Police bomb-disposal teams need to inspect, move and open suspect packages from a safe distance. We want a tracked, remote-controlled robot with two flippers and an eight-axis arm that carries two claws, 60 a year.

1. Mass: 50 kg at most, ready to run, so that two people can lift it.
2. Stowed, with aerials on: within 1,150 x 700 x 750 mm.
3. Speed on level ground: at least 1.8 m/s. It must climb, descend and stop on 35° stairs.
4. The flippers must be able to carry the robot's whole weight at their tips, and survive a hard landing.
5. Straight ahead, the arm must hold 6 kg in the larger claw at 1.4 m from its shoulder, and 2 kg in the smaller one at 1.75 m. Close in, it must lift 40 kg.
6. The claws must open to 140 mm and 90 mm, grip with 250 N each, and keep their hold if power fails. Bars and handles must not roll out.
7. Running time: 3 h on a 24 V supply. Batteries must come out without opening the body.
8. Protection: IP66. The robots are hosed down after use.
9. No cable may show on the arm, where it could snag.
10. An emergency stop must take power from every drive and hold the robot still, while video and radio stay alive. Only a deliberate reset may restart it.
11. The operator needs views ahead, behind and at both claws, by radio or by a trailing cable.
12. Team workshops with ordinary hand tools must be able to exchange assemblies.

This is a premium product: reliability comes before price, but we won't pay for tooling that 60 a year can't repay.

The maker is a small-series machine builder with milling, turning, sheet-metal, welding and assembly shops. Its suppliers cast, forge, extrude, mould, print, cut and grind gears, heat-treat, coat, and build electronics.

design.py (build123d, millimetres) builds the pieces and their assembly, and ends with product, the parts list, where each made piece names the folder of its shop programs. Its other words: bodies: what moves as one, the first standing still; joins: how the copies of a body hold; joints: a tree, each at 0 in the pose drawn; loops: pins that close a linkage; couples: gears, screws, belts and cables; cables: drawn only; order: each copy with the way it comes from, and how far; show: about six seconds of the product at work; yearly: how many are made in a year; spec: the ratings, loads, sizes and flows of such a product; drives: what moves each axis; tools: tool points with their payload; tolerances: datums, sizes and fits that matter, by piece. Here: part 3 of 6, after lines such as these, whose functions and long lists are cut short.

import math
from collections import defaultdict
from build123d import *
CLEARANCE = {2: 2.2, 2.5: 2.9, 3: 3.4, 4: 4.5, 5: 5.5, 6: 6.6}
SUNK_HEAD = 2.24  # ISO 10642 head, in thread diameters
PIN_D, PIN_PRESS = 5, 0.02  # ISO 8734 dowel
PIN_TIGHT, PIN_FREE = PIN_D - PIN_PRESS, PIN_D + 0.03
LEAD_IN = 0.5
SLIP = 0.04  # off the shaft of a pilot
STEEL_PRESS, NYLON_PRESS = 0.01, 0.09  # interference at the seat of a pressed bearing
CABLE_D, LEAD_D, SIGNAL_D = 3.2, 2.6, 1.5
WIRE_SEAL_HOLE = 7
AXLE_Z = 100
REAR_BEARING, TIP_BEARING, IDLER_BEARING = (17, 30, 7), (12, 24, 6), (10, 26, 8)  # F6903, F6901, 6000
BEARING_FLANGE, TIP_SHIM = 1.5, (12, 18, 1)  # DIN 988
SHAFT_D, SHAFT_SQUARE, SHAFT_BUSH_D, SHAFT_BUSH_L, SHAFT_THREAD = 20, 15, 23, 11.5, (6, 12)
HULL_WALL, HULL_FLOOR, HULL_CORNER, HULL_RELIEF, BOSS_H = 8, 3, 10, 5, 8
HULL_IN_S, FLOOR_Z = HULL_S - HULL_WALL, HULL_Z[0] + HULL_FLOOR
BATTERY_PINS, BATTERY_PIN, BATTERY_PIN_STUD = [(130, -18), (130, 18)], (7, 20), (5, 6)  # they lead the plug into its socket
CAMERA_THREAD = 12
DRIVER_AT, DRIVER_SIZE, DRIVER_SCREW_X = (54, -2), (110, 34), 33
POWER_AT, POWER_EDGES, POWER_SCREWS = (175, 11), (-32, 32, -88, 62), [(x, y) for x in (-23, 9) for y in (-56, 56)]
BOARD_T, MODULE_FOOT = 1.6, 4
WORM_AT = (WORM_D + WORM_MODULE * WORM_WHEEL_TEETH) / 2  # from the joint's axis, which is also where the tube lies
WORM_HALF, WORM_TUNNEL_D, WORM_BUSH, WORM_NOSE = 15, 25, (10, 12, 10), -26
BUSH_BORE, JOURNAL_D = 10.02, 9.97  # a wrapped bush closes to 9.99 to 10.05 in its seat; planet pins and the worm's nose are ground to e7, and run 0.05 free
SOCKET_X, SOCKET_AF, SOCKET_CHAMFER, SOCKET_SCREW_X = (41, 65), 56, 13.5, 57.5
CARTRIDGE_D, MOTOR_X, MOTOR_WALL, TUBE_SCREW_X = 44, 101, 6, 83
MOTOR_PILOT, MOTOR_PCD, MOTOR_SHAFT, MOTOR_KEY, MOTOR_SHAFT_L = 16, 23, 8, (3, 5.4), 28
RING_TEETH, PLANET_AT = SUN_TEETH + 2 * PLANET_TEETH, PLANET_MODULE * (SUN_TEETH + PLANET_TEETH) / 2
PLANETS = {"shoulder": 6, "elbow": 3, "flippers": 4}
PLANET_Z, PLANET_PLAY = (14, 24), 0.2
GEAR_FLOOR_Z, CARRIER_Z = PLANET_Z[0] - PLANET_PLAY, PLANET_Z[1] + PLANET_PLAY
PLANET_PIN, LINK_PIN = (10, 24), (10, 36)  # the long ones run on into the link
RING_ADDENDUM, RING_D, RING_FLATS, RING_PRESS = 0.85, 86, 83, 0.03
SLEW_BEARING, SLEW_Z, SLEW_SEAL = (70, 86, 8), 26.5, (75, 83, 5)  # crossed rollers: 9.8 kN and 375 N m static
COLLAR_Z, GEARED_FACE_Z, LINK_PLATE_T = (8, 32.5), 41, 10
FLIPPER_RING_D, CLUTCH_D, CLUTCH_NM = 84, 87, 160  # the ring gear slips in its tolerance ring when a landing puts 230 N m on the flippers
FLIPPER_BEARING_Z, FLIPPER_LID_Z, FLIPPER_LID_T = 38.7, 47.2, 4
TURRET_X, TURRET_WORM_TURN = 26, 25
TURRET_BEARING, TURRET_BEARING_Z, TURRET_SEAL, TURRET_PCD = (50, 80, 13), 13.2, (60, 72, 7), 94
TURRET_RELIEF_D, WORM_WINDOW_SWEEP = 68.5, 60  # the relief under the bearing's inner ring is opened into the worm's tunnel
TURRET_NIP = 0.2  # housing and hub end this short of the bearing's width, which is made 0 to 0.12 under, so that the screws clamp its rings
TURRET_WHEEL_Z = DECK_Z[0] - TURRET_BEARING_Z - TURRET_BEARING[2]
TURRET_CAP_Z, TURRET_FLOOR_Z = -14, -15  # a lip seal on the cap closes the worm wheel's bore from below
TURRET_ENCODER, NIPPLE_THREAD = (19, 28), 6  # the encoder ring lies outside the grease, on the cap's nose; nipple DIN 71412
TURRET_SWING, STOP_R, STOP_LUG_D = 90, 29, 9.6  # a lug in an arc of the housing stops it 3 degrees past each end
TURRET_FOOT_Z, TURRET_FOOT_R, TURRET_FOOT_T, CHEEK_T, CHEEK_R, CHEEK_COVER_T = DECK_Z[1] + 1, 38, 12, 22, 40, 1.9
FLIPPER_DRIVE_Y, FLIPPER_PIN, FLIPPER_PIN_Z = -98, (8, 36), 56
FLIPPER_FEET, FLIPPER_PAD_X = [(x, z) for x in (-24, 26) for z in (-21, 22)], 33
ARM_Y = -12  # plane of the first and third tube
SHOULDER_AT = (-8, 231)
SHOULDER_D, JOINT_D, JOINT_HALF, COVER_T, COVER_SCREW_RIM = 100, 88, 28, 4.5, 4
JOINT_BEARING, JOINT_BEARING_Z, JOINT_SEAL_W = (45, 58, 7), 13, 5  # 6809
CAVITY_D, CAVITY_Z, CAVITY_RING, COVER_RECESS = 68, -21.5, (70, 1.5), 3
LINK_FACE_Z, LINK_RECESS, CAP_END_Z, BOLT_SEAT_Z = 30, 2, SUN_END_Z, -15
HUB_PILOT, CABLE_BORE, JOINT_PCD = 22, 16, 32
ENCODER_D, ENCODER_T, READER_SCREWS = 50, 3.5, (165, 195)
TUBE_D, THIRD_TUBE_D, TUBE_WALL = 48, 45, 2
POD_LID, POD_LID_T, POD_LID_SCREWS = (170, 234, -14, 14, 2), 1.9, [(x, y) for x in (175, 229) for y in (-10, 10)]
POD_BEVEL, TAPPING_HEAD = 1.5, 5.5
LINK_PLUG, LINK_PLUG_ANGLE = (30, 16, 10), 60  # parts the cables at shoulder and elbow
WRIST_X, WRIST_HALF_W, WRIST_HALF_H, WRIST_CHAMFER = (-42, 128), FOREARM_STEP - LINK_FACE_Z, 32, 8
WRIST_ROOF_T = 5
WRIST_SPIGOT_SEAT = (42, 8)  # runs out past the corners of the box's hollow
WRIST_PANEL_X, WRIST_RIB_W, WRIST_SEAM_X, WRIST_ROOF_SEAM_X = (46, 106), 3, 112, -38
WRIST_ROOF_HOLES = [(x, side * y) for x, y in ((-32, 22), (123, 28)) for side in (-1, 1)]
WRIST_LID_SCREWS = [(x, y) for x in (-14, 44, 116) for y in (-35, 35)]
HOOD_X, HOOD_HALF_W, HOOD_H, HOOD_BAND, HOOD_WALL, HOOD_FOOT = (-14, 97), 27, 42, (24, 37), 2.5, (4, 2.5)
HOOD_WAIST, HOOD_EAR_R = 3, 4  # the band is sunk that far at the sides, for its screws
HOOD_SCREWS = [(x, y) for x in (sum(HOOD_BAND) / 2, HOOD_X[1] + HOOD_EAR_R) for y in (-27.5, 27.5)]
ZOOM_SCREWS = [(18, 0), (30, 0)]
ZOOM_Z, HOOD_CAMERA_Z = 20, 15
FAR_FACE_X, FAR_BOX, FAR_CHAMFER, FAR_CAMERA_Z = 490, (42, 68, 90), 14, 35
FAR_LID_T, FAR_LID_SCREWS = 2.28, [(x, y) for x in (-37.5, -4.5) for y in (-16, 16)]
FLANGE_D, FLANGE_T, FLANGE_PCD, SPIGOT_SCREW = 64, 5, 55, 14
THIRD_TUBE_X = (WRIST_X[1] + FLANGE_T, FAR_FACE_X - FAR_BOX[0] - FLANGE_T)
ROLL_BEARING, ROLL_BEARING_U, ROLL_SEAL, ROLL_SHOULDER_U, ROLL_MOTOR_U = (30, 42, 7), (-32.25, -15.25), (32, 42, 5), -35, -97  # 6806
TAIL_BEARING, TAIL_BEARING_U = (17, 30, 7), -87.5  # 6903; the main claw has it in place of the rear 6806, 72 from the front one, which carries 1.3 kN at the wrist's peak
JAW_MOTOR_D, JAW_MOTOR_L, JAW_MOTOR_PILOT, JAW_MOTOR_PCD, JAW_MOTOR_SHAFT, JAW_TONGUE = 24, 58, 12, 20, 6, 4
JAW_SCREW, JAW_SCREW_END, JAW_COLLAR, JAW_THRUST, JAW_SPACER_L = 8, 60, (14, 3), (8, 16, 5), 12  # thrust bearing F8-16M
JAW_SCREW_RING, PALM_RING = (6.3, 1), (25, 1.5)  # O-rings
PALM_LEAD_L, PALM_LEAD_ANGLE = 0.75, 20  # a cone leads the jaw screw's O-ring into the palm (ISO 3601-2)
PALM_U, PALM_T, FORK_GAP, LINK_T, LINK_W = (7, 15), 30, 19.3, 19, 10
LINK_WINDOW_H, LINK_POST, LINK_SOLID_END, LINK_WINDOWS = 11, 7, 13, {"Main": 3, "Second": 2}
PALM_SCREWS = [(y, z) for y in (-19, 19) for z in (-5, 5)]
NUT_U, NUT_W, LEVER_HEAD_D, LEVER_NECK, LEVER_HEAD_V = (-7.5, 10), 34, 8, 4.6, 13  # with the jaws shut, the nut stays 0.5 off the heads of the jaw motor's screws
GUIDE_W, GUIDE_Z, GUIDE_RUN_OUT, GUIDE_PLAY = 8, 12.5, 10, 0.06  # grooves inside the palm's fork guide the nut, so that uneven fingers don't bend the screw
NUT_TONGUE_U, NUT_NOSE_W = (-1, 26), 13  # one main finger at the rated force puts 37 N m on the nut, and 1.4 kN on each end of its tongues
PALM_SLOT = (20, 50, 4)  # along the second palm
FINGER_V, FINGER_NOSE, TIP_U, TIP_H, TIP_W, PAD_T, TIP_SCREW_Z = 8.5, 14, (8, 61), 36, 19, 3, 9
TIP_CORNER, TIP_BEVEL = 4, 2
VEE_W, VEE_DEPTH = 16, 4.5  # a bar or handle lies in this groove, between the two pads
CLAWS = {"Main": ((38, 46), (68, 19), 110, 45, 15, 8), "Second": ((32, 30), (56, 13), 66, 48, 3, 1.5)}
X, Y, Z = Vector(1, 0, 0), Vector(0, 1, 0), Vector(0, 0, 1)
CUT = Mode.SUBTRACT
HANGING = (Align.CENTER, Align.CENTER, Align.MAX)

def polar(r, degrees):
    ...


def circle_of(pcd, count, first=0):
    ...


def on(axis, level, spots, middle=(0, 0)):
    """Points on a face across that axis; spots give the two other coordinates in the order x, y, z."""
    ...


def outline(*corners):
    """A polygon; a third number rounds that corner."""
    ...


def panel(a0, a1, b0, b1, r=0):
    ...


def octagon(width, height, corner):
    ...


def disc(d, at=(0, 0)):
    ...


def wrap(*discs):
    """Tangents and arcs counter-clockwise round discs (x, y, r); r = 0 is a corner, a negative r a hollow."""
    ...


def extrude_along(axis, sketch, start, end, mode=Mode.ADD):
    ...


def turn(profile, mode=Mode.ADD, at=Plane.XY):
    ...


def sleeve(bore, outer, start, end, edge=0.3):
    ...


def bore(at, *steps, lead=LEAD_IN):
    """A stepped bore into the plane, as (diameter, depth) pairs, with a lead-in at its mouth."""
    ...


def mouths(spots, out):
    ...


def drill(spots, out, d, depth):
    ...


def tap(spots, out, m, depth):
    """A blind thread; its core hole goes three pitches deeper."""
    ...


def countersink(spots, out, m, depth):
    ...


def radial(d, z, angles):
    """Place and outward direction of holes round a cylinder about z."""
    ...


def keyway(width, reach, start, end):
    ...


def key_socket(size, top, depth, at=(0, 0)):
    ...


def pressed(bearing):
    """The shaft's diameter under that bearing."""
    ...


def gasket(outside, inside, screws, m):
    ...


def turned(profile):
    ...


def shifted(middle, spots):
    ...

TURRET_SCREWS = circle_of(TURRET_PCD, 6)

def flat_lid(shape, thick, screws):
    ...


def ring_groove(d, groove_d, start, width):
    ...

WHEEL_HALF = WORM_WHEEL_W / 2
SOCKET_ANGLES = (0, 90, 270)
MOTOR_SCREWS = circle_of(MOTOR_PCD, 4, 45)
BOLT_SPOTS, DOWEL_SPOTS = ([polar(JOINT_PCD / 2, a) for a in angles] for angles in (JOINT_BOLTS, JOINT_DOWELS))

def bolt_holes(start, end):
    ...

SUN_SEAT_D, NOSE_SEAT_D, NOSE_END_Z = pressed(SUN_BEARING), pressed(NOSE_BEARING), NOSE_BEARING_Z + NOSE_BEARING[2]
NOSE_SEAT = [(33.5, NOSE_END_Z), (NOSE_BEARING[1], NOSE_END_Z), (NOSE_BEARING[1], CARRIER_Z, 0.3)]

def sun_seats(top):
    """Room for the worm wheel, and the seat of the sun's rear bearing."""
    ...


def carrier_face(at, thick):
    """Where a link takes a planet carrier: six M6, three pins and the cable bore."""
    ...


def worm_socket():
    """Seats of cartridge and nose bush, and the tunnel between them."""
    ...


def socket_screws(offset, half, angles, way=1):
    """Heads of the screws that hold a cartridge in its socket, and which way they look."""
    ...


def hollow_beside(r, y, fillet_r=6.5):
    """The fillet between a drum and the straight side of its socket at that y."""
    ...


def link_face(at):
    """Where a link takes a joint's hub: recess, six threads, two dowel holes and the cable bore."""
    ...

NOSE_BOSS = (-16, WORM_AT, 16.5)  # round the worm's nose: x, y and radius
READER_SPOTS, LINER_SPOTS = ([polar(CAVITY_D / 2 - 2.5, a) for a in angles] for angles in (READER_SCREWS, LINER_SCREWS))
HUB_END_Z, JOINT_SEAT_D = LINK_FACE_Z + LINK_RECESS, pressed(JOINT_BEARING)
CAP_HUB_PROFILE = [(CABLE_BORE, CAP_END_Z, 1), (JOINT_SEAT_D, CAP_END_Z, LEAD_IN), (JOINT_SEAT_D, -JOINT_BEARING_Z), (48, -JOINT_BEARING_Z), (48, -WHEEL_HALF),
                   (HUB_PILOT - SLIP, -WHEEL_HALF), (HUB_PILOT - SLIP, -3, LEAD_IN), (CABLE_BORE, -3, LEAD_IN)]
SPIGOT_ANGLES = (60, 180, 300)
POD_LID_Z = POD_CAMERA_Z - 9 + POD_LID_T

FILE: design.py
def make_pod_lid():
    x0, x1, y0, y1, r = POD_LID
    with BuildPart() as lid:
        extrude_along("z", panel(x0 + 0.3, x1 - 0.3, y0 + 0.3, y1 - 0.3, r), POD_LID_Z - POD_LID_T, POD_LID_Z)
        drill(on("z", POD_LID_Z, POD_LID_SCREWS), Z, CLEARANCE[3], POD_LID_T)
        with mouths(on("z", POD_LID_Z - POD_LID_T, POD_LID_SCREWS), -Z):
            Cone(CLEARANCE[3] / 2, TAPPING_HEAD / 2, (TAPPING_HEAD - CLEARANCE[3]) / 2, align=HANGING, mode=CUT)
    return lid.part


# ================================================================ turret and flipper drive
TURRET_TOP = TURRET_BEARING_Z + TURRET_BEARING[2]
TURRET_HALF, TURRET_HUB_Z, TURRET_DRUM_R = TURRET_TOP - TURRET_NIP, TURRET_BEARING_Z + TURRET_NIP, 36
TURRET_HUB_END = TURRET_FOOT_Z - TURRET_WHEEL_Z + LINK_RECESS
TURRET_HUB_PROFILE = [(CABLE_BORE, 3, LEAD_IN), (HUB_PILOT - SLIP, 3, LEAD_IN), (HUB_PILOT - SLIP, TURRET_HUB_Z), (pressed(TURRET_BEARING), TURRET_HUB_Z, LEAD_IN), (pressed(TURRET_BEARING), TURRET_TOP),
                      (TURRET_SEAL[0], TURRET_TOP, LEAD_IN), (TURRET_SEAL[0], TURRET_HUB_END, LEAD_IN), (CABLE_BORE, TURRET_HUB_END, 1)]
TURRET_RING_D = 54
TURRET_NOSE_Z = TURRET_FLOOR_Z - ENCODER_T
TURRET_CAP_PROFILE = [(CABLE_BORE, TURRET_NOSE_Z, 0.8), (TURRET_ENCODER[0], TURRET_NOSE_Z, 0.3), (TURRET_ENCODER[0], TURRET_CAP_Z), (JOINT_BEARING[0], TURRET_CAP_Z, LEAD_IN),
                      (JOINT_BEARING[0], -WHEEL_HALF), *CAP_HUB_PROFILE[-3:]]
TURRET_READER = 90  # turns the encoder's reader away from the worm
STOP_ANGLE = 270  # of the lug's middle position in the housing, opposite the worm
STOP_ARC_W = STOP_LUG_D + 0.4
CHEEK_AT, CHEEK_Y = (SHOULDER_AT[0] - TURRET_X, SHOULDER_AT[1] - TURRET_FOOT_Z), ARM_Y + GEARED_FACE_Z
CHEEK_SCREWS = [*shifted(CHEEK_AT, [polar(CHEEK_R - 3.5, a) for a in (45, 120, 195)]), (-29, 8), (29, 7)]
CHEEK_PLUG_AT = shifted(CHEEK_AT, [polar(38, -LINK_PLUG_ANGLE)])[0]
TURRET_DUCT, TURRET_DUCT_Z = (15, 7), 7


def make_turret_housing():
    half, mouth, r = TURRET_HALF, SOCKET_X[1], TURRET_PCD / 2 + 5
    drum, nose, neck, near, far = TURRET_DRUM_R, -31, SOCKET_X[0] - 4, WORM_AT - half, WORM_AT + half
    with BuildPart() as housing:
        extrude_along("z", wrap((0, 0, r), hollow_beside(r, WORM_AT - half), (mouth, WORM_AT - half, 0), (mouth, WORM_AT + half, 0), (SOCKET_X[0] - 8, WORM_AT + half - 10, 10), NOSE_BOSS), WHEEL_HALF + 1, half)
        extrude_along("z", wrap((0, 0, drum), hollow_beside(drum, near), (mouth, near, 0), (mouth, WORM_AT + 6, 0), (nose, WORM_AT + 6, 0), (nose - 6.5, 20, -6.5)), TURRET_FLOOR_Z, TURRET_BEARING_Z)
        extrude_along("z", outline((nose, WORM_AT - 15), (neck, WORM_AT - 15, 6.5), (neck, near), (mouth, near), (mouth, far), (neck, far), (neck, WORM_AT + 15, 6.5),
                                   (-16, WORM_AT + 15), (nose, WORM_AT + 6)), TURRET_FLOOR_Z, TURRET_BEARING_Z)
        extrude_along("z", panel(neck, mouth, near, far), -half, TURRET_BEARING_Z)
        bore(Plane.XY.offset(half), (TURRET_BEARING[1], half - TURRET_BEARING_Z), (TURRET_RELIEF_D, half - TURRET_BEARING_Z + 1))
        bore(Plane((0, 0, TURRET_FLOOR_Z), z_dir=-Z), (JOINT_BEARING[1], TURRET_BEARING_Z - TURRET_FLOOR_Z))
        drill([(-drum, 0, 0)], -X, NIPPLE_THREAD, drum)
        with BuildSketch() as arcs:  # the stop's, and the window over the worm
            for arc_r, middle, sweep in ((STOP_R, STOP_ANGLE, 2 * TURRET_SWING + 5), ((TURRET_RELIEF_D - STOP_ARC_W) / 2, STOP_ANGLE - 180, WORM_WINDOW_SWEEP)):
                with BuildLine(mode=Mode.PRIVATE) as spine:
                    CenterArc((0, 0), arc_r, middle - sweep / 2, sweep)
                SlotArc(spine.edge(), STOP_ARC_W)
        extrude_along("z", arcs.sketch, WHEEL_HALF - 0.3, TURRET_BEARING_Z, CUT)
        worm_socket()
        for spot, out in socket_screws(WORM_AT, half, SOCKET_ANGLES):
            countersink([spot], out, 5, 6)
        tap(on("z", half, TURRET_SCREWS), Z, 5, 9.5)
        tap(on("z", TURRET_FLOOR_Z, [polar(CAVITY_D / 2 - 2.5, a + TURRET_READER) for a in READER_SCREWS]), -Z, 2.5, 6)
    return housing.part


def make_turret_hub():
    with BuildPart() as hub:
        turn(TURRET_HUB_PROFILE)
        bolt_holes(TURRET_HUB_Z, TURRET_HUB_END)
        drill(on("z", TURRET_HUB_END, DOWEL_SPOTS[1:]), Z, PIN_TIGHT, TURRET_HUB_END - TURRET_HUB_Z)
    return hub.part

def make_turret_ring():
    lug = STOP_ANGLE + TURRET_WORM_TURN - 90
    with BuildPart() as ring:
        with BuildSketch() as flat:
            Circle(TURRET_RING_D / 2)
            add(disc(STOP_LUG_D, polar(STOP_R, lug)))
            fillet([v for v in flat.vertices() if abs(math.dist((v.X, v.Y), polar(STOP_R, lug)) - STOP_LUG_D / 2) < 0.01 and abs(math.hypot(v.X, v.Y) - TURRET_RING_D / 2) < 0.01], 1.7)
        extrude_along("z", flat.sketch, WHEEL_HALF, TURRET_BEARING_Z - 0.5)
        extrude_along("z", disc(TURRET_RING_D), WHEEL_HALF, TURRET_BEARING_Z)
        drill([(0, 0, TURRET_BEARING_Z)], Z, HUB_PILOT, TURRET_BEARING_Z - WHEEL_HALF)
        drill(on("z", TURRET_BEARING_Z, BOLT_SPOTS + DOWEL_SPOTS), Z, CLEARANCE[5], TURRET_BEARING_Z - WHEEL_HALF)
    return ring.part


def make_turret_cap():
    with BuildPart() as cap:
        turn(TURRET_CAP_PROFILE)
        countersink(on("z", TURRET_CAP_Z, BOLT_SPOTS), -Z, 5, -WHEEL_HALF - TURRET_CAP_Z)
    return cap.part


def cheek_outline():
    return wrap((-TURRET_FOOT_R, 0, 0), (TURRET_FOOT_R, 0, 0), (TURRET_FOOT_R, TURRET_FOOT_T, 0), (*CHEEK_AT, CHEEK_R))


def cheek_pocket():
    return wrap((-8, TURRET_DUCT_Z + 3, 7), (8, TURRET_DUCT_Z + 3, 7), (*CHEEK_AT, CHEEK_R - 7))


def make_turret():
    r, back = TURRET_FOOT_R, CHEEK_Y + CHEEK_T
    with BuildPart() as turret:
        extrude_along("z", wrap((0, 0, r), (r, CHEEK_Y, 0), (-r, CHEEK_Y, 0)), 0, TURRET_FOOT_T)
        extrude_along("y", cheek_outline(), CHEEK_Y, back)
        extrude_along("y", cheek_pocket(), CHEEK_Y + LINK_PLATE_T, back, CUT)
        carrier_face(Plane((CHEEK_AT[0], CHEEK_Y, CHEEK_AT[1]), x_dir=X, z_dir=-Y), LINK_PLATE_T)
        tap(on("y", CHEEK_Y + LINK_PLATE_T, [CHEEK_PLUG_AT]), Y, 3, 7)
        bore(Plane((0, 0, 0), z_dir=-Z), (TURRET_SEAL[0] + 0.05, LINK_RECESS), lead=0.3)
        extrude_along("z", wrap((0, 0, CABLE_BORE / 2), (0, CABLE_BORE / 2, TURRET_DUCT[0] / 2)), 0, TURRET_DUCT_Z + TURRET_DUCT[1] / 2, CUT)
        with BuildSketch() as duct:
            with Locations((0, TURRET_DUCT_Z)):
                SlotOverall(*TURRET_DUCT)
        extrude_along("y", duct.sketch, CABLE_BORE / 2, back, CUT)
        drill([(-y, x, TURRET_FOOT_T) for x, y in BOLT_SPOTS], Z, 5, TURRET_FOOT_T)
        drill([(0, -JOINT_PCD / 2, TURRET_FOOT_T)], Z, PIN_FREE, TURRET_FOOT_T)
        tap(on("y", back, CHEEK_SCREWS), Y, 3, 7)
    return turret.part


def make_cheek_gasket():
    return gasket(cheek_outline(), cheek_pocket(), CHEEK_SCREWS, 3)


def make_cheek_cover():
    with BuildPart() as lid:
        extrude_along("z", cheek_outline(), 0, CHEEK_COVER_T)
        drill(on("z", CHEEK_COVER_T, CHEEK_SCREWS), Z, CLEARANCE[3], CHEEK_COVER_T)
    return lid.part


FLIPPER_SOCKET_ANGLES, FLIPPER_HOUSING_D = (180, 90), 100
FLIPPER_LID_SCREWS = circle_of(FLIPPER_HOUSING_D - 7, 6)
FLIPPER_FACE_Z, FLIPPER_SEAT_Z, FLIPPER_ENCODER_Z = FLIPPER_BEARING_Z - 0.5, FLIPPER_BEARING_Z + JOINT_BEARING[2], FLIPPER_LID_Z + 3
FLIPPER_CARRIER_PROFILE = [(68, CARRIER_Z, LEAD_IN), (68, FLIPPER_FACE_Z, LEAD_IN), (48, FLIPPER_FACE_Z), (48, FLIPPER_BEARING_Z), (JOINT_SEAT_D, FLIPPER_BEARING_Z), (JOINT_SEAT_D, FLIPPER_ENCODER_Z, LEAD_IN),
                           (FLIPPER_PIN[1], FLIPPER_ENCODER_Z), (FLIPPER_PIN[1], FLIPPER_PIN_Z + 8, 2), (SHAFT_D + 0.03, FLIPPER_PIN_Z + 8, 1), (SHAFT_D + 0.03, NOSE_END_Z + 1), (33.5, NOSE_END_Z + 1), *NOSE_SEAT]
FLIPPER_LID_PROFILE = [(78, CARRIER_Z, 0.3), (CLUTCH_D - SLIP, CARRIER_Z, LEAD_IN), (CLUTCH_D - SLIP, JOINT_HALF), (FLIPPER_HOUSING_D, JOINT_HALF), (FLIPPER_HOUSING_D, JOINT_HALF + FLIPPER_LID_T, LEAD_IN),
                       (78, JOINT_HALF + FLIPPER_LID_T), (78, FLIPPER_LID_Z, 2), (54, FLIPPER_LID_Z), (54, FLIPPER_SEAT_Z), (JOINT_BEARING[1], FLIPPER_SEAT_Z), (JOINT_BEARING[1], FLIPPER_BEARING_Z, 0.3),
                       (70, FLIPPER_BEARING_Z), (70, JOINT_HALF), (78, JOINT_HALF)]


def make_flipper_housing():
    half, r, floor, base = SOCKET_AF / 2, FLIPPER_HOUSING_D / 2, AXLE_Z - FLOOR_Z - 0.5, AXLE_Z - FLOOR_Z - BOSS_H
    with BuildPart() as housing:
        extrude_along("z", wrap((0, 0, r), hollow_beside(r, WORM_AT - half), (SOCKET_X[1], WORM_AT - half, 0), (SOCKET_X[1], floor, 0), (FLIPPER_PAD_X + 0.5, floor, 0),
                                (FLIPPER_PAD_X + 0.5, base, 0), (-36, base, 0)), -JOINT_HALF, JOINT_HALF)
        bore(Plane.XY.offset(JOINT_HALF), (CLUTCH_D, JOINT_HALF - GEAR_FLOOR_Z))
        sun_seats(GEAR_FLOOR_Z)
        worm_socket()
        drill([(SOCKET_SCREW_X, WORM_AT - half - 8, 0)], -Y, 13.5, 8)
        for spot, out in socket_screws(WORM_AT, half, FLIPPER_SOCKET_ANGLES):
            countersink([spot], out, 5, 8)
        tap(on("y", base, FLIPPER_FEET), Y, 5, 10.5)
        tap(on("z", JOINT_HALF, FLIPPER_LID_SCREWS), Z, 3, 7)
    return housing.part


def make_flipper_carrier():
    with BuildPart() as carrier:
        turn(FLIPPER_CARRIER_PROFILE)
        drill(on("z", CARRIER_Z, circle_of(2 * PLANET_AT, PLANETS["flippers"])), -Z, PLANET_PIN[0] - PIN_PRESS, FLIPPER_BEARING_Z - CARRIER_Z)
        drill([(0, FLIPPER_PIN[1] / 2, FLIPPER_PIN_Z)], Y, FLIPPER_PIN[0] - PIN_PRESS, FLIPPER_PIN[1])
    return carrier.part


def make_flipper_lid():
    with BuildPart() as lid:
        turn(FLIPPER_LID_PROFILE)
        drill(on("z", JOINT_HALF + FLIPPER_LID_T, FLIPPER_LID_SCREWS), Z, CLEARANCE[3], FLIPPER_LID_T)
        tap(on("z", FLIPPER_LID_Z, READER_SPOTS), Z, 2.5, 6)
    return lid.part


# ================================================================ third link; x runs toward the second claw
FLANGE_SCREWS = circle_of(FLANGE_PCD, 4, 45)
SPIGOT_D = THIRD_TUBE_D - 2 * TUBE_WALL - SLIP
ROLL_RING_U = ROLL_BEARING_U[1] + ROLL_BEARING[2]
TAIL_FACE_U, TAIL_SEAT_D, TAIL_RELIEF_D = TAIL_BEARING_U + TAIL_BEARING[2] + LEAD_IN, TAIL_BEARING[1] - STEEL_PRESS, 28.8
BULKHEAD_X, TAIL_BOSS = (WRIST_X[0] - TAIL_FACE_U, WRIST_X[0] - ROLL_MOTOR_U), (18, 17.5)  # the boss closes the tail bearing's seat below: width, and depth under the axis
WRIST_BOARD_AT, WRIST_POST_H = 60, 5
WRIST_MOUTH, WRIST_LID = (WRIST_X[0] - ROLL_SHOULDER_U, WRIST_X[1] - 6, -24, 30, 6.5), (-20, WRIST_X[1], -WRIST_HALF_W, WRIST_HALF_W, 5)
TUBE_SPIGOT_PROFILE = [(33, WRIST_X[1] - 3, 3), (WRIST_SPIGOT_SEAT[0] - SLIP, WRIST_X[1] - 3, LEAD_IN), (WRIST_SPIGOT_SEAT[0] - SLIP, WRIST_X[1]), (FLANGE_D, WRIST_X[1]), (FLANGE_D, THIRD_TUBE_X[0], LEAD_IN),
                       (SPIGOT_D, THIRD_TUBE_X[0]), (SPIGOT_D, THIRD_TUBE_X[0] + 26, 1), (33, THIRD_TUBE_X[0] + 26, LEAD_IN)]
ROLL_SLEEVE_PROFILE = [(MOTOR_PILOT, ROLL_MOTOR_U, LEAD_IN), (SPIGOT_D, ROLL_MOTOR_U, 1), (SPIGOT_D, -FAR_BOX[0] - FLANGE_T), (FLANGE_D, -FAR_BOX[0] - FLANGE_T, LEAD_IN), (FLANGE_D, -FAR_BOX[0]),
                       (46 - SLIP, -FAR_BOX[0]), (46 - SLIP, 3 - FAR_BOX[0], LEAD_IN), (32, 3 - FAR_BOX[0], LEAD_IN), (32, ROLL_MOTOR_U + MOTOR_WALL), (MOTOR_PILOT, ROLL_MOTOR_U + MOTOR_WALL)]
SLEEVE_DUCT_R, SLEEVE_DUCT_D, SPIGOT_DUCT_ANGLES = 18.2, 7.2, (0, 240)


def roll_seat(at, shoulder_u):
    """Bore for the spindle's bearings, circlip and seal."""
    bore(at, (ROLL_BEARING[1], -shoulder_u), (ROLL_BEARING[1] - 3, 1 - ROLL_SHOULDER_U))
    drill([at.offset(ROLL_RING_U + 1.85).origin], at.z_dir, 44.5, 1.85)  # DIN 472 groove


def make_wrist_box():
    (front, rear), w, h, c = WRIST_X, WRIST_HALF_W, WRIST_HALF_H, WRIST_CHAMFER
    roof = h - WRIST_ROOF_T
    with BuildPart() as box:
        extrude_along("x", outline((-w, -h), (w, -h), (w, h - c), (w - c, h), (c - w, h), (-w, h - c)), front, rear)
        extrude_along("z", panel(*WRIST_MOUTH), -h, -14, CUT)
        extrude_along("z", panel(WRIST_MOUTH[0], BULKHEAD_X[0], *WRIST_MOUTH[2:]), -h, roof, CUT)
        extrude_along("z", panel(BULKHEAD_X[1], *WRIST_MOUTH[1:]), -h, roof, CUT)
        (x0, x1), low, high, rib = WRIST_PANEL_X, 5 - h, h - c - 4, WRIST_RIB_W / math.sqrt(2)
        for corners in (((x0, high - rib), (x0, low), (x1 - rib, low)), ((x0 + rib, high), (x1, low + rib), (x1, high))):  # sunk side panel with a slanted rib
            extrude_along("y", outline(*[(*p, 4.2) for p in corners]), -w, 7 - w, CUT)
        extrude_along("y", panel(front + 6, x1, low, high, 7), w, w - 7, CUT)
        extrude_along("y", panel(front + 6, WRIST_MOUTH[0] - 4, low + 6, high, 7), w, w - 15, CUT)
        for side in (-1, 1):
            extrude_along("y", panel(WRIST_SEAM_X - 0.95, WRIST_SEAM_X + 0.95, -h, h), side * w, side * (w - 0.6), CUT)
        extrude_along("z", panel(WRIST_ROOF_SEAM_X - 0.95, WRIST_ROOF_SEAM_X + 0.95, -w, w), h - 0.6, h, CUT)
        drill(on("z", h, WRIST_ROOF_HOLES), Z, 3.4, 3)
        roll_seat(Plane((front, 0, 0), z_dir=-X), ROLL_BEARING_U[1])
        extrude_along("x", panel(-TAIL_BOSS[0] / 2, TAIL_BOSS[0] / 2, -TAIL_BOSS[1], 0), *BULKHEAD_X)
        bore(Plane((BULKHEAD_X[0], 0, 0), z_dir=-X), (TAIL_SEAT_D, TAIL_FACE_U - TAIL_BEARING_U), (TAIL_RELIEF_D, TAIL_FACE_U - ROLL_MOTOR_U - MOTOR_WALL))
        link_face(Plane((0, -w, 0), x_dir=X, z_dir=-Y))
        bore(Plane((rear, 0, 0), z_dir=X), WRIST_SPIGOT_SEAT)
        drill(on("x", rear, FLANGE_SCREWS), X, 4, 8)
        drill([(BULKHEAD_X[1], 0, 0)], X, MOTOR_PILOT, MOTOR_WALL)
        drill(on("x", BULKHEAD_X[1], MOTOR_SCREWS), X, CLEARANCE[3], MOTOR_WALL)
        tap(on("z", -h, WRIST_LID_SCREWS), -Z, 3, 7)
        tap(on("z", h, HOOD_SCREWS), Z, 2.5, 6.5)
        drill(on("z", h, ZOOM_SCREWS), Z, CLEARANCE[3], h - roof)
        drill([(62, 0, h)], Z, 14, h - roof)
    return box.part


def make_wrist_gasket():
    return gasket(panel(*WRIST_LID), panel(*WRIST_MOUTH), WRIST_LID_SCREWS, 3)


def make_wrist_lid():
    posts = on("z", WRIST_POST_H, [(WRIST_BOARD_AT + way * DRIVER_SCREW_X, 0) for way in (-1, 1)])
    with BuildPart() as lid:
        extrude_along("z", panel(*WRIST_LID), -2.5, 0)
        with Locations(*posts):
            Cylinder(3.5, WRIST_POST_H, align=HANGING)
        tap(posts, Z, 3, 4.3)
        countersink(on("z", -2.5, WRIST_LID_SCREWS), -Z, 3, 2.5)
    return lid.part


def make_camera_hood():
    (front, rear), w, h, t = HOOD_X, HOOD_HALF_W, HOOD_H, HOOD_WALL

    def arch(inset, half=w):
        return outline((inset - half, 0), (half - inset, 0), (half - inset, h - 5 - inset / 2), (half - 5 - inset / 2, h - inset), (5 + inset / 2 - half, h - inset), (inset - half, h - 5 - inset / 2))

    with BuildPart() as hood:
        extrude_along("x", arch(0), front, HOOD_BAND[0])
        extrude_along("x", arch(1.2, w + 1.2 - HOOD_WAIST), *HOOD_BAND)
        extrude_along("x", arch(0), HOOD_BAND[1], rear)
        extrude_along("y", outline((rear - 14, h), (rear, h - 14), (rear, h)), -w, w, CUT)
        extrude_along("z", panel(front, rear + HOOD_FOOT[0], -w - HOOD_FOOT[0], w + HOOD_FOOT[0], 3), 0, HOOD_FOOT[1])
        with Locations(*on("z", HOOD_FOOT[1], HOOD_SCREWS)):
            Cylinder(HOOD_EAR_R, HOOD_FOOT[1], align=HANGING)
        extrude_along("x", arch(t + 0.5, w - HOOD_WAIST + 1), front + 4, rear - 18, CUT)
        drill(on("z", HOOD_FOOT[1], HOOD_SCREWS), Z, CLEARANCE[2.5], HOOD_FOOT[1])
        drill([(front, 0, ZOOM_Z)], -X, 30.4, 2)  # seat of the window
        drill([(front, 0, ZOOM_Z)], -X, 25, 4)
        extrude_along("x", panel(5 - w, w - 5, 4, h - 17, 2), rear - 4, rear, CUT)
        drill([(rear, 0, HOOD_CAMERA_Z)], X, CAMERA_THREAD + 0.3, 18)
    return hood.part


def make_tube_spigot():
    with BuildPart() as spigot:
        turn(TUBE_SPIGOT_PROFILE)
        drill(on("z", THIRD_TUBE_X[0], FLANGE_SCREWS), Z, CLEARANCE[4], FLANGE_T)
        drill(on("z", WRIST_X[1] - 3, [polar(SLEEVE_DUCT_R, a) for a in SPIGOT_DUCT_ANGLES]), -Z, SLEEVE_DUCT_D, 40)  # cable ways past the roll motor
        for spot, out in radial(SPIGOT_D, THIRD_TUBE_X[0] + SPIGOT_SCREW, SPIGOT_ANGLES):
            drill([spot], out, 4, 6)
    return spigot.part


def make_roll_sleeve():
    with BuildPart() as spigot:
        turn(ROLL_SLEEVE_PROFILE)
        drill(on("z", -FAR_BOX[0], FLANGE_SCREWS), Z, CLEARANCE[4], FLANGE_T)
        drill(on("z", ROLL_MOTOR_U, MOTOR_SCREWS), -Z, CLEARANCE[3], MOTOR_WALL)
        drill([(SLEEVE_DUCT_R, 0, ROLL_MOTOR_U)], -Z, SLEEVE_DUCT_D, -ROLL_MOTOR_U)  # cable way
        for spot, out in radial(SPIGOT_D, -FAR_BOX[0] - FLANGE_T - SPIGOT_SCREW, SPIGOT_ANGLES):
            drill([spot], out, 4, 6)
    return spigot.part


FAR_LID, FAR_MOUTH = (-FAR_BOX[0], 0, FAR_CHAMFER - FAR_BOX[1] / 2, FAR_BOX[1] / 2 - FAR_CHAMFER, 2), (3 - FAR_BOX[0], -13, -12, 12, 6.5)


def make_far_box():
    length, width, height = FAR_BOX
    with BuildPart() as box:
        extrude_along("x", octagon(width, height, FAR_CHAMFER), -length, 0)
        for side in (-1, 1):
            extrude_along("y", panel(4 - length, -16, -17, 17, 4.2), side * width / 2, side * (width / 2 - 7), CUT)
            extrude_along("y", panel(-13, -3, -17, 17, 4.2), side * width / 2, side * (width / 2 - 4), CUT)
            extrude_along("z", panel(*FAR_MOUTH), side * height / 2, side * 24.5, CUT)  # behind a camera
            tap(on("z", side * height / 2, FAR_LID_SCREWS), Z * side, 3, 5.5)
        roll_seat(Plane((0, 0, 0), z_dir=X), ROLL_BEARING_U[0])
        bore(Plane((-length, 0, 0), z_dir=-X), (46, length + ROLL_SHOULDER_U))
        extrude_along("x", wrap((0, -24, 6.5), (0, 24, 6.5)), -length, ROLL_SHOULDER_U, CUT)  # camera leads
        tap(on("x", -length, FLANGE_SCREWS), -X, 4, 8)
        drill([(0, 0, way * FAR_CAMERA_Z) for way in (-1, 1)], X, CAMERA_THREAD, 20)
    return box.part


def make_far_gasket():
    return gasket(panel(*FAR_LID), panel(*FAR_MOUTH), FAR_LID_SCREWS, 3)


def make_far_lid():
    return flat_lid(panel(*FAR_LID), FAR_LID_T, FAR_LID_SCREWS)


# ================================================================ claws; x is u, y runs across the jaws
SPINDLE_END = ROLL_MOTOR_U + MOTOR_WALL + 3
JAW_MOTOR_U, JAW_MOTOR_SCREWS = PALM_U[0] - JAW_SPACER_L, circle_of(JAW_MOTOR_PCD, 4, 45)
SPINDLE_FLOOR, SPINDLE_BORE, ROLL_SEAT_D = JAW_MOTOR_U - JAW_MOTOR_L - 5, JAW_MOTOR_D + 0.5, pressed(ROLL_BEARING)
PALM_RING_U, PALM_RING_D = PALM_U[0] - 0.77 * PALM_RING[1], PALM_RING[0] + 2.3 * PALM_RING[1]
SPINDLE_PROFILE = [(MOTOR_SHAFT, SPINDLE_END, 0.3), (TAIL_BEARING[0], SPINDLE_END, LEAD_IN), (TAIL_BEARING[0], TAIL_FACE_U), (15, TAIL_FACE_U), (15, SPINDLE_FLOOR - 4),
                   (ROLL_SEAT_D, SPINDLE_FLOOR - 4, LEAD_IN), *ring_groove(ROLL_SEAT_D, 28.6, ROLL_BEARING_U[0] - 1.6, 1.6),
                   (ROLL_SEAT_D, ROLL_RING_U), (ROLL_SEAL[0], ROLL_RING_U), (ROLL_SEAL[0], 1), (48, 1), (48, PALM_U[0], LEAD_IN),
                   (PALM_RING_D, PALM_U[0]), (PALM_RING_D, PALM_RING_U), (SPINDLE_BORE, PALM_RING_U, 0.3), (SPINDLE_BORE, SPINDLE_FLOOR), (MOTOR_SHAFT, SPINDLE_FLOOR)]
COLLAR_U, JAW_RING_U, JAW_THREAD_U = PALM_U[0] - JAW_COLLAR[1], PALM_U[1] - 1.5, PALM_U[1] + 1
JAW_TAIL_U, JAW_SLOT_U, JAW_SLOT_W = JAW_MOTOR_U + 2.5, COLLAR_U - 0.3, JAW_TONGUE + 0.06
JAW_SCREW_PROFILE = [(0, JAW_TAIL_U), (JAW_MOTOR_PILOT - 0.4, JAW_TAIL_U, 0.3), (JAW_MOTOR_PILOT - 0.4, COLLAR_U), (JAW_COLLAR[0], COLLAR_U), (JAW_COLLAR[0], PALM_U[0]), (JAW_SCREW, PALM_U[0]),
                     *ring_groove(JAW_SCREW, JAW_SCREW - 1.6 * JAW_SCREW_RING[1], JAW_RING_U - 0.75, 1.5), (JAW_SCREW, JAW_SCREW_END, 0.8), (0, JAW_SCREW_END)]
JAW_SPACER_PROFILE = [(JAW_MOTOR_PILOT, JAW_MOTOR_U, 0.3), (SPINDLE_BORE - 0.1, JAW_MOTOR_U), (SPINDLE_BORE - 0.1, PALM_U[0]), (JAW_THRUST[1] + 0.1, PALM_U[0]),
                      (JAW_THRUST[1] + 0.1, COLLAR_U - 0.1), (JAW_MOTOR_PILOT, COLLAR_U - 0.1)]
ROLL_SPACER_PROFILE = sleeve(ROLL_BEARING[0] + 0.2, 34, ROLL_BEARING_U[0] + ROLL_BEARING[2], ROLL_BEARING_U[1])
LONG_SPACER_PROFILE = sleeve(ROLL_BEARING[0] + 0.2, 34, *ROLL_BEARING_U)
GUIDE_U = PALM_U[1] + 0.5
PALM_BORE, PALM_LEAD_U = JAW_SCREW + 0.03, PALM_U[0] + JAW_THRUST[2]
PALM_MOUTH_D = PALM_BORE + 2 * PALM_LEAD_L * math.tan(math.radians(PALM_LEAD_ANGLE))


def make_claw_spindle():
    with BuildPart() as spindle:
        turn(SPINDLE_PROFILE)
        keyway(*MOTOR_KEY, SPINDLE_END, SPINDLE_FLOOR)
        drill(on("z", PALM_U[0], PALM_SCREWS), Z, 4, PALM_U[0] - 1)
        drill([(-10, 0, SPINDLE_FLOOR)], Z, 4.2, 4)  # the jaw motor's lead
    return spindle.part


def make_roll_spacer():
    return turned(ROLL_SPACER_PROFILE)


def make_long_spacer():
    return turned(LONG_SPACER_PROFILE)


def make_jaw_screw():
    """Its collar puts the jaws' pull on the thrust bearing; the motor's tongue only turns it."""
    with BuildPart() as screw:
        turn(JAW_SCREW_PROFILE)
        extrude_along("z", panel(-JAW_MOTOR_PILOT, JAW_MOTOR_PILOT, -JAW_SLOT_W / 2, JAW_SLOT_W / 2), JAW_TAIL_U, JAW_SLOT_U, CUT)
    return screw.part


def make_jaw_spacer():
    with BuildPart() as spacer:
        turn(JAW_SPACER_PROFILE)
        drill(on("z", PALM_U[0], JAW_MOTOR_SCREWS), Z, CLEARANCE[2], JAW_SPACER_L)
    return spacer.part


def link_reach(claw):
    """From a link's pivot on the palm to its pivot on the finger, with the jaws shut."""
    _, inner, length, *_ = CLAWS[claw]
    return math.sqrt(length**2 - (inner[1] - FINGER_V) ** 2), FINGER_V - inner[1]


def lever_head(claw):
    """From the outer pivot to the head of its lever, with the jaws shut; the lever stands square at half stroke."""
    outer, _, _, swing, *_ = CLAWS[claw]
    return polar(outer[1] - LEVER_HEAD_V, -90 - swing / 2)


def pin_holes(spots, d):
    drill(on("z", PALM_T / 2, spots), Z, d, PALM_T)


def palm(claw):
    (ou, ov), (iu, iv), *_ = CLAWS[claw]
    with BuildPart() as piece:
        extrude_along("z", wrap((PALM_U[0], -25, 0), (ou, -ov, 8), (iu, -iv, 7), (iu, iv, 7), (ou, ov, 8), (PALM_U[0], 25, 0)), -PALM_T / 2, PALM_T / 2)
        extrude_along("y", panel(PALM_U[1], 2 * iu, -FORK_GAP / 2, FORK_GAP / 2), -2 * ov, 2 * ov, CUT)
        extrude_along("y", panel(GUIDE_U, 2 * iu, -GUIDE_Z, GUIDE_Z, GUIDE_RUN_OUT), -GUIDE_W / 2, GUIDE_W / 2, CUT)
        if claw == "Second":
            start, end, width = PALM_SLOT
            extrude_along("z", wrap((start, 0, width / 2), (end, 0, width / 2)), -PALM_T / 2, PALM_T / 2, CUT)
        pin_holes([(u, side * v) for u, v in ((ou, ov), (iu, iv)) for side in (-1, 1)], PIN_TIGHT)
        drill([(PALM_U[1], 0, 0)], X, PALM_BORE, PALM_U[1] - PALM_U[0])
        drill([(PALM_U[0], 0, 0)], -X, JAW_THRUST[1], JAW_THRUST[2])
        with mouths([(PALM_LEAD_U, 0, 0)], -X):
            Cone(PALM_BORE / 2, PALM_MOUTH_D / 2, PALM_LEAD_L, align=HANGING, mode=CUT)
        drill(on("x", PALM_U[1], JAW_MOTOR_SCREWS), X, CLEARANCE[2], PALM_U[1] - PALM_U[0])
        drill(on("x", PALM_U[1], PALM_SCREWS), X, CLEARANCE[4], PALM_U[1] - PALM_U[0])
        drill(on("x", PALM_U[1], PALM_SCREWS), X, 7.5, 4)
    return piece.part


def link(claw, driven):
    """A bowed link, open like a ladder; the outer one has the lever that the nut rocks."""
    end, bow = Vector(*link_reach(claw)), CLAWS[claw][4 if driven else 5]
    with BuildPart() as piece:
        with BuildSketch() as flat:
            with BuildLine(mode=Mode.PRIVATE) as spine:
                ThreePointArc((0, 0), end / 2 + Z.cross(end.normalized()) * bow, end)
            SlotArc(spine.edge(), LINK_W + 2 if driven else LINK_W)
            if driven:
                head = Vector(*lever_head(claw))
                across = Z.cross(head.normalized())
                neck = head - head.normalized() * 5.5
                sides = [(p.X, p.Y) for p in (across * 5.5, neck + across * LEVER_NECK / 2, head + across * LEVER_NECK / 2, head - across * LEVER_NECK / 2, neck - across * LEVER_NECK / 2, across * -5.5)]
                add(outline(*sides))
                add(disc(LEVER_HEAD_D, (head.X, head.Y)))
                fillet([v for v in flat.vertices() if abs((Vector(v) - head).length - LEVER_HEAD_D / 2) < 0.01 and (Vector(v) - head).dot(head) < 0], 2.1)
                fillet(flat.vertices().sort_by_distance((LINK_W / 2, -LINK_W / 2))[0], 3.5)
        extrude(amount=LINK_T / 2, both=True)
        spacing = (end.X - 2 * LINK_SOLID_END + LINK_POST) / LINK_WINDOWS[claw]
        for start in (LINK_SOLID_END + k * spacing for k in range(LINK_WINDOWS[claw])):
            extrude_along("y", panel(start, start + spacing - LINK_POST, -LINK_WINDOW_H / 2, LINK_WINDOW_H / 2, 3.3), -2 * LINK_W, 3 * LINK_W, CUT)
        pin_holes([(0, 0), (end.X, end.Y)], PIN_FREE)
    return piece.part


def finger(claw):
    """About the pivot of the inner link."""
    (ou, ov), (iu, iv), *_ = CLAWS[claw]
    inside, outside = PAD_T - FINGER_V, PAD_T + TIP_W - FINGER_V
    with BuildPart() as piece:
        extrude_along("z", wrap((ou - iu, ov - iv, 7.5), (0, 0, -inside), (FINGER_NOSE, inside, 0), (FINGER_NOSE, outside, 0)), -PALM_T / 2, PALM_T / 2)
        extrude_along("y", panel(-iu, TIP_U[0] - 1, -FORK_GAP / 2, FORK_GAP / 2), -ov, 2 * ov, CUT)
        pin_holes([(0, 0), (ou - iu, ov - iv)], PIN_TIGHT)
        drill([(FINGER_NOSE, (inside + outside) / 2, way * TIP_SCREW_Z) for way in (-0.6, 0.6)], X, 4, FINGER_NOSE - TIP_U[0] + 1)
    return piece.part


def make_main_palm():
    return palm("Main")


def make_main_outer_link():
    return link("Main", True)


def make_main_inner_link():
    return link("Main", False)


def make_main_finger():
    return finger("Main")


def make_second_palm():
    return palm("Second")


def make_second_outer_link():
    return link("Second", True)


def make_second_inner_link():
    return link("Second", False)


def make_second_finger():
    return finger("Second")


TIP_SCREWS = [(TIP_W / 2, way * TIP_SCREW_Z) for way in (-0.6, 0.6)]
TIP_SEAT_U, VEE_U = FINGER_NOSE + 13, (FINGER_NOSE + TIP_U[1]) / 2
PAD_L = TIP_U[1] - VEE_U - VEE_W / 2 - 1
PADS_U = [VEE_U + way * (VEE_W + 1 + PAD_L) / 2 for way in (-1, 1)]


def make_fingertip():
    half = TIP_H / 2
    with BuildPart() as tip:
        extrude_along("y", outline((TIP_U[0], -half), (TIP_U[1], -half, TIP_CORNER), (TIP_U[1], half, TIP_CORNER), (TIP_U[0], half)), 0, TIP_W)
        extrude_along("z", outline((TIP_U[0], 0), (VEE_U - VEE_W / 2, 0), (VEE_U, VEE_DEPTH, 6.5), (VEE_U + VEE_W / 2, 0), (TIP_U[1], 0), (TIP_U[1], TIP_W, TIP_CORNER), (TIP_U[0], TIP_W)), -half, half, Mode.INTERSECT)
        for side in (-1, 1):
            extrude_along("x", outline((TIP_W - TIP_BEVEL, side * half), (TIP_W, side * half), (TIP_W, side * (half - TIP_BEVEL))), *TIP_U, CUT)
        extrude_along("y", panel(TIP_U[0], FINGER_NOSE, -PALM_T / 2 - 0.1, PALM_T / 2 + 0.1), 0, TIP_W, CUT)
        drill(on("x", TIP_U[1], TIP_SCREWS), X, CLEARANCE[4], TIP_U[1] - FINGER_NOSE)
        drill(on("x", TIP_U[1], TIP_SCREWS), X, 8, TIP_U[1] - TIP_SEAT_U)
    return tip.part


def make_finger_pad():
    with BuildPart() as pad:
        extrude_along("z", panel(-PAD_L / 2, PAD_L / 2, 0.5 - TIP_H / 2, TIP_H / 2 - 0.5, 3.5), 0, PAD_T)
    return pad.part


def make_jaw_nut():
    """Its nose carries the tongues on past the thread."""
    notch, nose, tongue = LEVER_HEAD_D / 2 + 0.05, NUT_TONGUE_U[1], (GUIDE_W - GUIDE_PLAY) / 2
    half = [(NUT_U[0], NUT_W / 2, 1.5), (NUT_U[1], NUT_W / 2, 1.5), (NUT_U[1], NUT_NOSE_W / 2, 3.3), (nose, NUT_NOSE_W / 2, 1.5)]
    with BuildPart() as nut:
        extrude_along("z", outline(*[(u, -v, r) for u, v, r in half], *half[::-1]), -LINK_T / 2, LINK_T / 2)
        extrude_along("z", panel(*NUT_TONGUE_U, -tongue, tongue, 1), 0.3 - GUIDE_Z, GUIDE_Z - 0.3)
        for side in (-1, 1):
            extrude_along("z", panel(-notch, notch, side * (LEVER_HEAD_V - notch - 0.4), side * NUT_W, 3.3), -LINK_T / 2, LINK_T / 2, CUT)
        drill([(nose, 0, 0)], X, JAW_SCREW, nose - NUT_U[0])
        drill([(nose, 0, 0)], X, JAW_SCREW + 0.5, nose - NUT_U[1])
    return nut.part


# ================================================================ circuit boards
def make_driver_board():
    length, width = DRIVER_SIZE
    with BuildPart() as board:
        extrude_along("z", panel(-length / 2, length / 2, -width / 2, width / 2), 0, BOARD_T)
        drill([(way * DRIVER_SCREW_X, 0, BOARD_T) for way in (-1, 1)], Z, 3.2, BOARD_T)
    return board.part


def make_power_board():
    with BuildPart() as board:
        extrude_along("z", panel(*POWER_EDGES), 0, BOARD_T)
        drill(on("z", BOARD_T, POWER_SCREWS), Z, 3.2, BOARD_T)
    return board.part


# ================================================================ bought parts, drawn to their outer sizes
CAP_HEAD = {2: 3.8, 2.5: 4.5, 3: 5.5, 4: 7, 5: 8.5, 6: 10}
KEY_SIZE = {2: 1.5, 2.5: 2, 3: 2.5, 4: 3, 5: 4, 6: 5, 8: 5, 10: 6}

SCREW_STANDARD = {"Cap": "ISO4762", "Sunk": "ISO10642", "Button": "ISO7380", "Hex": "ISO4017"}


def make_screw(kind, m, length):
    head = {"Cap": lambda: [(m, 0), (CAP_HEAD[m], 0), (CAP_HEAD[m], m, m / 10), (0, m)],
            "Sunk": lambda: [(m, (1 - SUNK_HEAD) * m / 2), (SUNK_HEAD * m, 0), (0, 0)],
            "Button": lambda: [(m, 0), (b := (1.9 if m < 6 else 1.75) * m, 0), (b, 0.1 * m), (0.8 * b, 0.36 * m), (0.5 * b, 0.55 * m), (0, 0.55 * m)]}[kind]()
    with BuildPart() as screw:
        turn([(0, -length), (m, -length, m / 10), *head])
        key_socket(KEY_SIZE[m] * (1 if kind == "Cap" else 0.8), head[-1][1], 0.42 * m)
    return screw.part


def make_hex_screw(m, length, flats, head):
    with BuildPart() as screw:
        turn([(0, -length), (m, -length, m / 10), (m, 0), (0, 0)])
        with BuildSketch():
            RegularPolygon(flats / 2, 6, major_radius=False)
        extrude(amount=head)
    return screw.part


def make_tapping_screw(length):
    return turned([(0, -length), (0.6, -length), (2.9, 2.3 - length), (2.9, 0), (5.5, 0), (5.5, 1.4), (3.6, 2.4), (0, 2.4)])


def make_sunk_tapping_screw(length):
    return turned([(0, -length), (0.6, -length), (2.9, 2.3 - length), (2.9, (2.9 - TAPPING_HEAD) / 2), (TAPPING_HEAD, 0), (0, 0)])


def make_dowel(d, length):
    return turned([(0, 0), (d, 0, 0.5), (d, length, 0.5), (0, length)])


def raceway(size):
    """Where the two rings of a bearing meet; the row of balls is drawn as a ridge on the outer one."""
    d, outer, width = size
    lip, ball = d + 0.3 * (outer - d), 0.14 * (outer - d)
    return [(lip, 0), (lip, width / 2 - ball), (lip - 0.8 * ball, width / 2 - ball / 2), (lip - 0.8 * ball, width / 2 + ball / 2), (lip, width / 2 + ball), (lip, width)]


def make_inner_ring(size):
    return turned([(size[0], 0, 0.3), *raceway(size), (size[0], size[2], 0.3)])


def make_outer_ring(size, flange=0):
    d, outer, width = size
    race, shield = [(a + 0.06, z) for a, z in raceway(size)], outer - 0.3 * (outer - d)
    rim = [(outer + 2.5, 0), (outer + 2.5, flange), (outer, flange)] if flange else [(outer, 0, 0.3)]
    return turned([(race[0][0], 0.4), (shield, 0.4), (shield, 0), *rim, (outer, width, 0.3), (shield, width), (shield, width - 0.4), (race[0][0], width - 0.4), *race[-2:0:-1]])


def make_lip_seal(d, outer, width):
    gap = outer - d
    return turned([(d + 0.25 * gap, width), (d, 0.3 * width), (d + 0.3 * gap, 0.1 * width), (d + 0.45 * gap, 0.7 * width), (d + 0.7 * gap, 0.7 * width), (d + 0.7 * gap, 0), (outer, 0, 0.3), (outer, width)])


# groove diameter, thickness, lug height, ring width, plier hole, gap
BORE_CIRCLIPS = {47: (49.5, 1.75, 6.4, 4.4, 2.5, 7.3)}
SHAFT_CIRCLIPS = {12: (11.5, 1, 3.3, 1.8, 1.7, 3.3), 30: (28.6, 1.5, 5, 3.5, 2, 4.2)}


def make_bore_circlip(d):
    groove, thick, lug, width, hole, gap = BORE_CIRCLIPS[d]
    r, across = groove / 2, gap / 2 + hole
    slant = math.degrees(math.asin(across / (r - lug + hole)))
    with BuildPart() as clip:
        with BuildSketch() as flat:
            Circle(r + width)
            add(disc(groove - 1.6 * width, (0, -0.2 * width)), mode=CUT)
            with Locations(Rot(0, 0, slant) * Pos(-gap / 4, -r)):
                Rectangle(2 * hole + gap / 2, 2 * lug)
            mirror(about=Plane.YZ)
            Circle(r, mode=Mode.INTERSECT)
            Rectangle(gap, groove, align=(Align.CENTER, Align.MAX), mode=CUT)
            fillet(flat.vertices(), 0.2 * width)
            with Locations(*[polar(r - lug + hole, way * slant - 90) for way in (-1, 1)]):
                Circle(hole / 2, mode=CUT)
        extrude(amount=thick)
    return clip.part


def make_shaft_circlip(d):
    groove, thick, lug, width, hole, gap = SHAFT_CIRCLIPS[d]
    r, across = groove / 2, gap / 2 + hole
    with BuildPart() as clip:
        with BuildSketch() as flat:
            add(disc(groove + 1.6 * width, (0, 0.2 * width)))
            with Locations((-across, -0.6 * r), (across, -0.6 * r)):
                Rectangle(2 * hole, r + lug, align=(Align.CENTER, Align.MAX))
            Circle(r + lug, mode=Mode.INTERSECT)
            Circle(r, mode=CUT)
            Rectangle(gap, r + 2 * lug, align=(Align.CENTER, Align.MAX), mode=CUT)
            fillet(flat.vertices(), 0.15 * width)
            with Locations(*[(way * across, -math.sqrt((r + lug - hole) ** 2 - across**2)) for way in (-1, 1)]):
                Circle(hole / 2, mode=CUT)
        extrude(amount=thick)
    return clip.part


def make_spiral_ring(inside, outside, thick):
    """Two turns of flat wire without lugs, which lie on one ring of a thin bearing only."""
    with BuildPart() as ring:
        turn([(inside, 0), (outside, 0), (outside, thick), (inside, thick)])
        extrude_along("z", panel(0, outside, -2, 2), thick / 2, thick, CUT)
    return ring.part


ROLLERS = {TURRET_BEARING: (64.3, 4.9), SLEW_BEARING: (77, 3.2)}  # their circle and diameter


def roller_track(size, d, tip):
    middle, half = size[2] / 2, 0.707 * ROLLERS[size][1]
    return [(d, 0), (d, middle - half), *([(tip, middle - half)] if tip != d else []), (tip + 2 * half, middle), *([(tip, middle + half)] if tip != d else []), (d, middle + half), (d, 2 * middle)]


def make_crossed_roller_inner_ring(size):
    (d, _, width), circle = size, ROLLERS[size][0]
    return turned([(d, 0, 0.5), *roller_track(size, circle - 0.5, circle), (d, width, 0.5)])


def make_crossed_roller_outer_ring(size):
    (_, d, width), circle = size, ROLLERS[size][0]
    return turned([(d, 0, 0.5), *ring_groove(d, d - 0.8, width / 2 - 0.26, 0.52), (d, width, 0.5), *roller_track(size, circle + 0.5, circle + 0.5)[::-1]])


def make_thrust_shaft_washer():
    """The row of balls is drawn as a ridge on it."""
    d, outer, width = JAW_THRUST
    return turned([(d, 0), (outer - 0.2, 0), (outer - 0.2, 0.3 * width), (outer - 2, 0.3 * width), (outer - 2, 0.7 * width), (d + 2, 0.7 * width), (d + 2, 0.3 * width), (d, 0.3 * width)])


def make_thrust_housing_washer():
    d, outer, width = JAW_THRUST
    return turned(sleeve(d + 0.2, outer, 0.7 * width, width, 0.2))


def make_tolerance_ring():
    """Drawn to the room that its waves fill."""
    return turned(sleeve(FLIPPER_RING_D - RING_PRESS, CLUTCH_D + RING_PRESS, *PLANET_Z, 0.5))


def make_o_ring(inside, cord):
    with BuildPart() as ring:
        Torus((inside + cord) / 2, cord / 2)
    return ring.part


def make_flanged_bush():
    d, low = SHAFT_D + SLIP, BEARING_FLANGE - SHAFT_BUSH_L
    return turned([(d, low), (SHAFT_BUSH_D, low, 0.4), (SHAFT_BUSH_D, 0), (30, 0), (30, BEARING_FLANGE), (d, BEARING_FLANGE, 0.8)])


def make_wrapped_bush():
    _, outer, length = WORM_BUSH
    return turned(sleeve(BUSH_BORE, outer + STEEL_PRESS, 0, length, 0.2))


def make_lock_nut():
    with BuildPart() as nut:
        turn([(15, 0), (21, 0), (25, 1.5), (25, 5), (15, 5)])
        with PolarLocations(12.5, 4):
            Box(4, 4, 12, mode=CUT)
    return nut.part


def make_key(width, height, length, _):
    with BuildPart() as key:
        with BuildSketch():
            SlotOverall(length, width)
        extrude(amount=height)
    return key.part


def make_guide_pin():
    (d, length), (m, stud) = BATTERY_PIN, BATTERY_PIN_STUD
    with BuildPart() as pin:
        turn([(0, -stud), (m, -stud, LEAD_IN), (m, 0), (d, 0), (d, length - 5), (d - 3, length), (0, length)])
        key_socket(2, length, 3)
    return pin.part


def make_link_plug():
    """Drawn mated; the half on the far link's cables passes the hole in this link."""
    length, width, height = LINK_PLUG
    with BuildPart() as plug:
        extrude_along("z", panel(-length / 2, length / 2, -width / 2, width / 2, 1), 0, height)
        extrude_along("z", panel(5, 5.6, -width / 2, width / 2), height - 1, height, CUT)
        drill([(0, 0, height)], Z, CLEARANCE[3], height)
        drill([(0, 0, height)], Z, 6, height - MODULE_FOOT)
    return plug.part


def make_axle_washer():
    return turned([(10.5, 0), (20, 0), (20, 2), (10.5, 2)])


def make_tip_shim():
    d, outer, thick = TIP_SHIM
    return turned([(d + 0.1, 0), (outer, 0), (outer, thick), (d + 0.1, thick)])


def make_wire_seal():
    return turned(sleeve(SIGNAL_D, WIRE_SEAL_HOLE + 1, -6.5, 0, 0.4))


def make_idler_screw():
    with BuildPart() as screw:
        turn([(0, -11), (8, -11, 0.8), (8, 0), (IDLER_BEARING[0], 0), (IDLER_BEARING[0], IDLER_BEARING[2]), (14, IDLER_BEARING[2]), (14, IDLER_BEARING[2] + 4, 0.5), (0, IDLER_BEARING[2] + 4)])
        key_socket(5, IDLER_BEARING[2] + 4, 3)
    return screw.part


def motor_can(d, length, pilot, shaft):
    """Gearhead, motor, and brake with encoder, each behind a seam; the mounting face is z = 0."""
    seams = [p for share in (0.8, 0.42) for p in ring_groove(d, d - 1, -share * length, 0.8)]
    return [(0, -length), (d, -length, 0.8), *seams, (d, 0, 0.4), (pilot - SLIP, 0), (pilot - SLIP, 2, 0.3), (shaft + 0.1, 2), (shaft + 0.1, -6), (shaft + 3, -6), (shaft + 3, -10), (0, -10)]


def shaft_collar(d):
    return [(0, -9.95), (d + 2.9, -9.95), (d + 2.9, -6.05), (d, -6.05)]
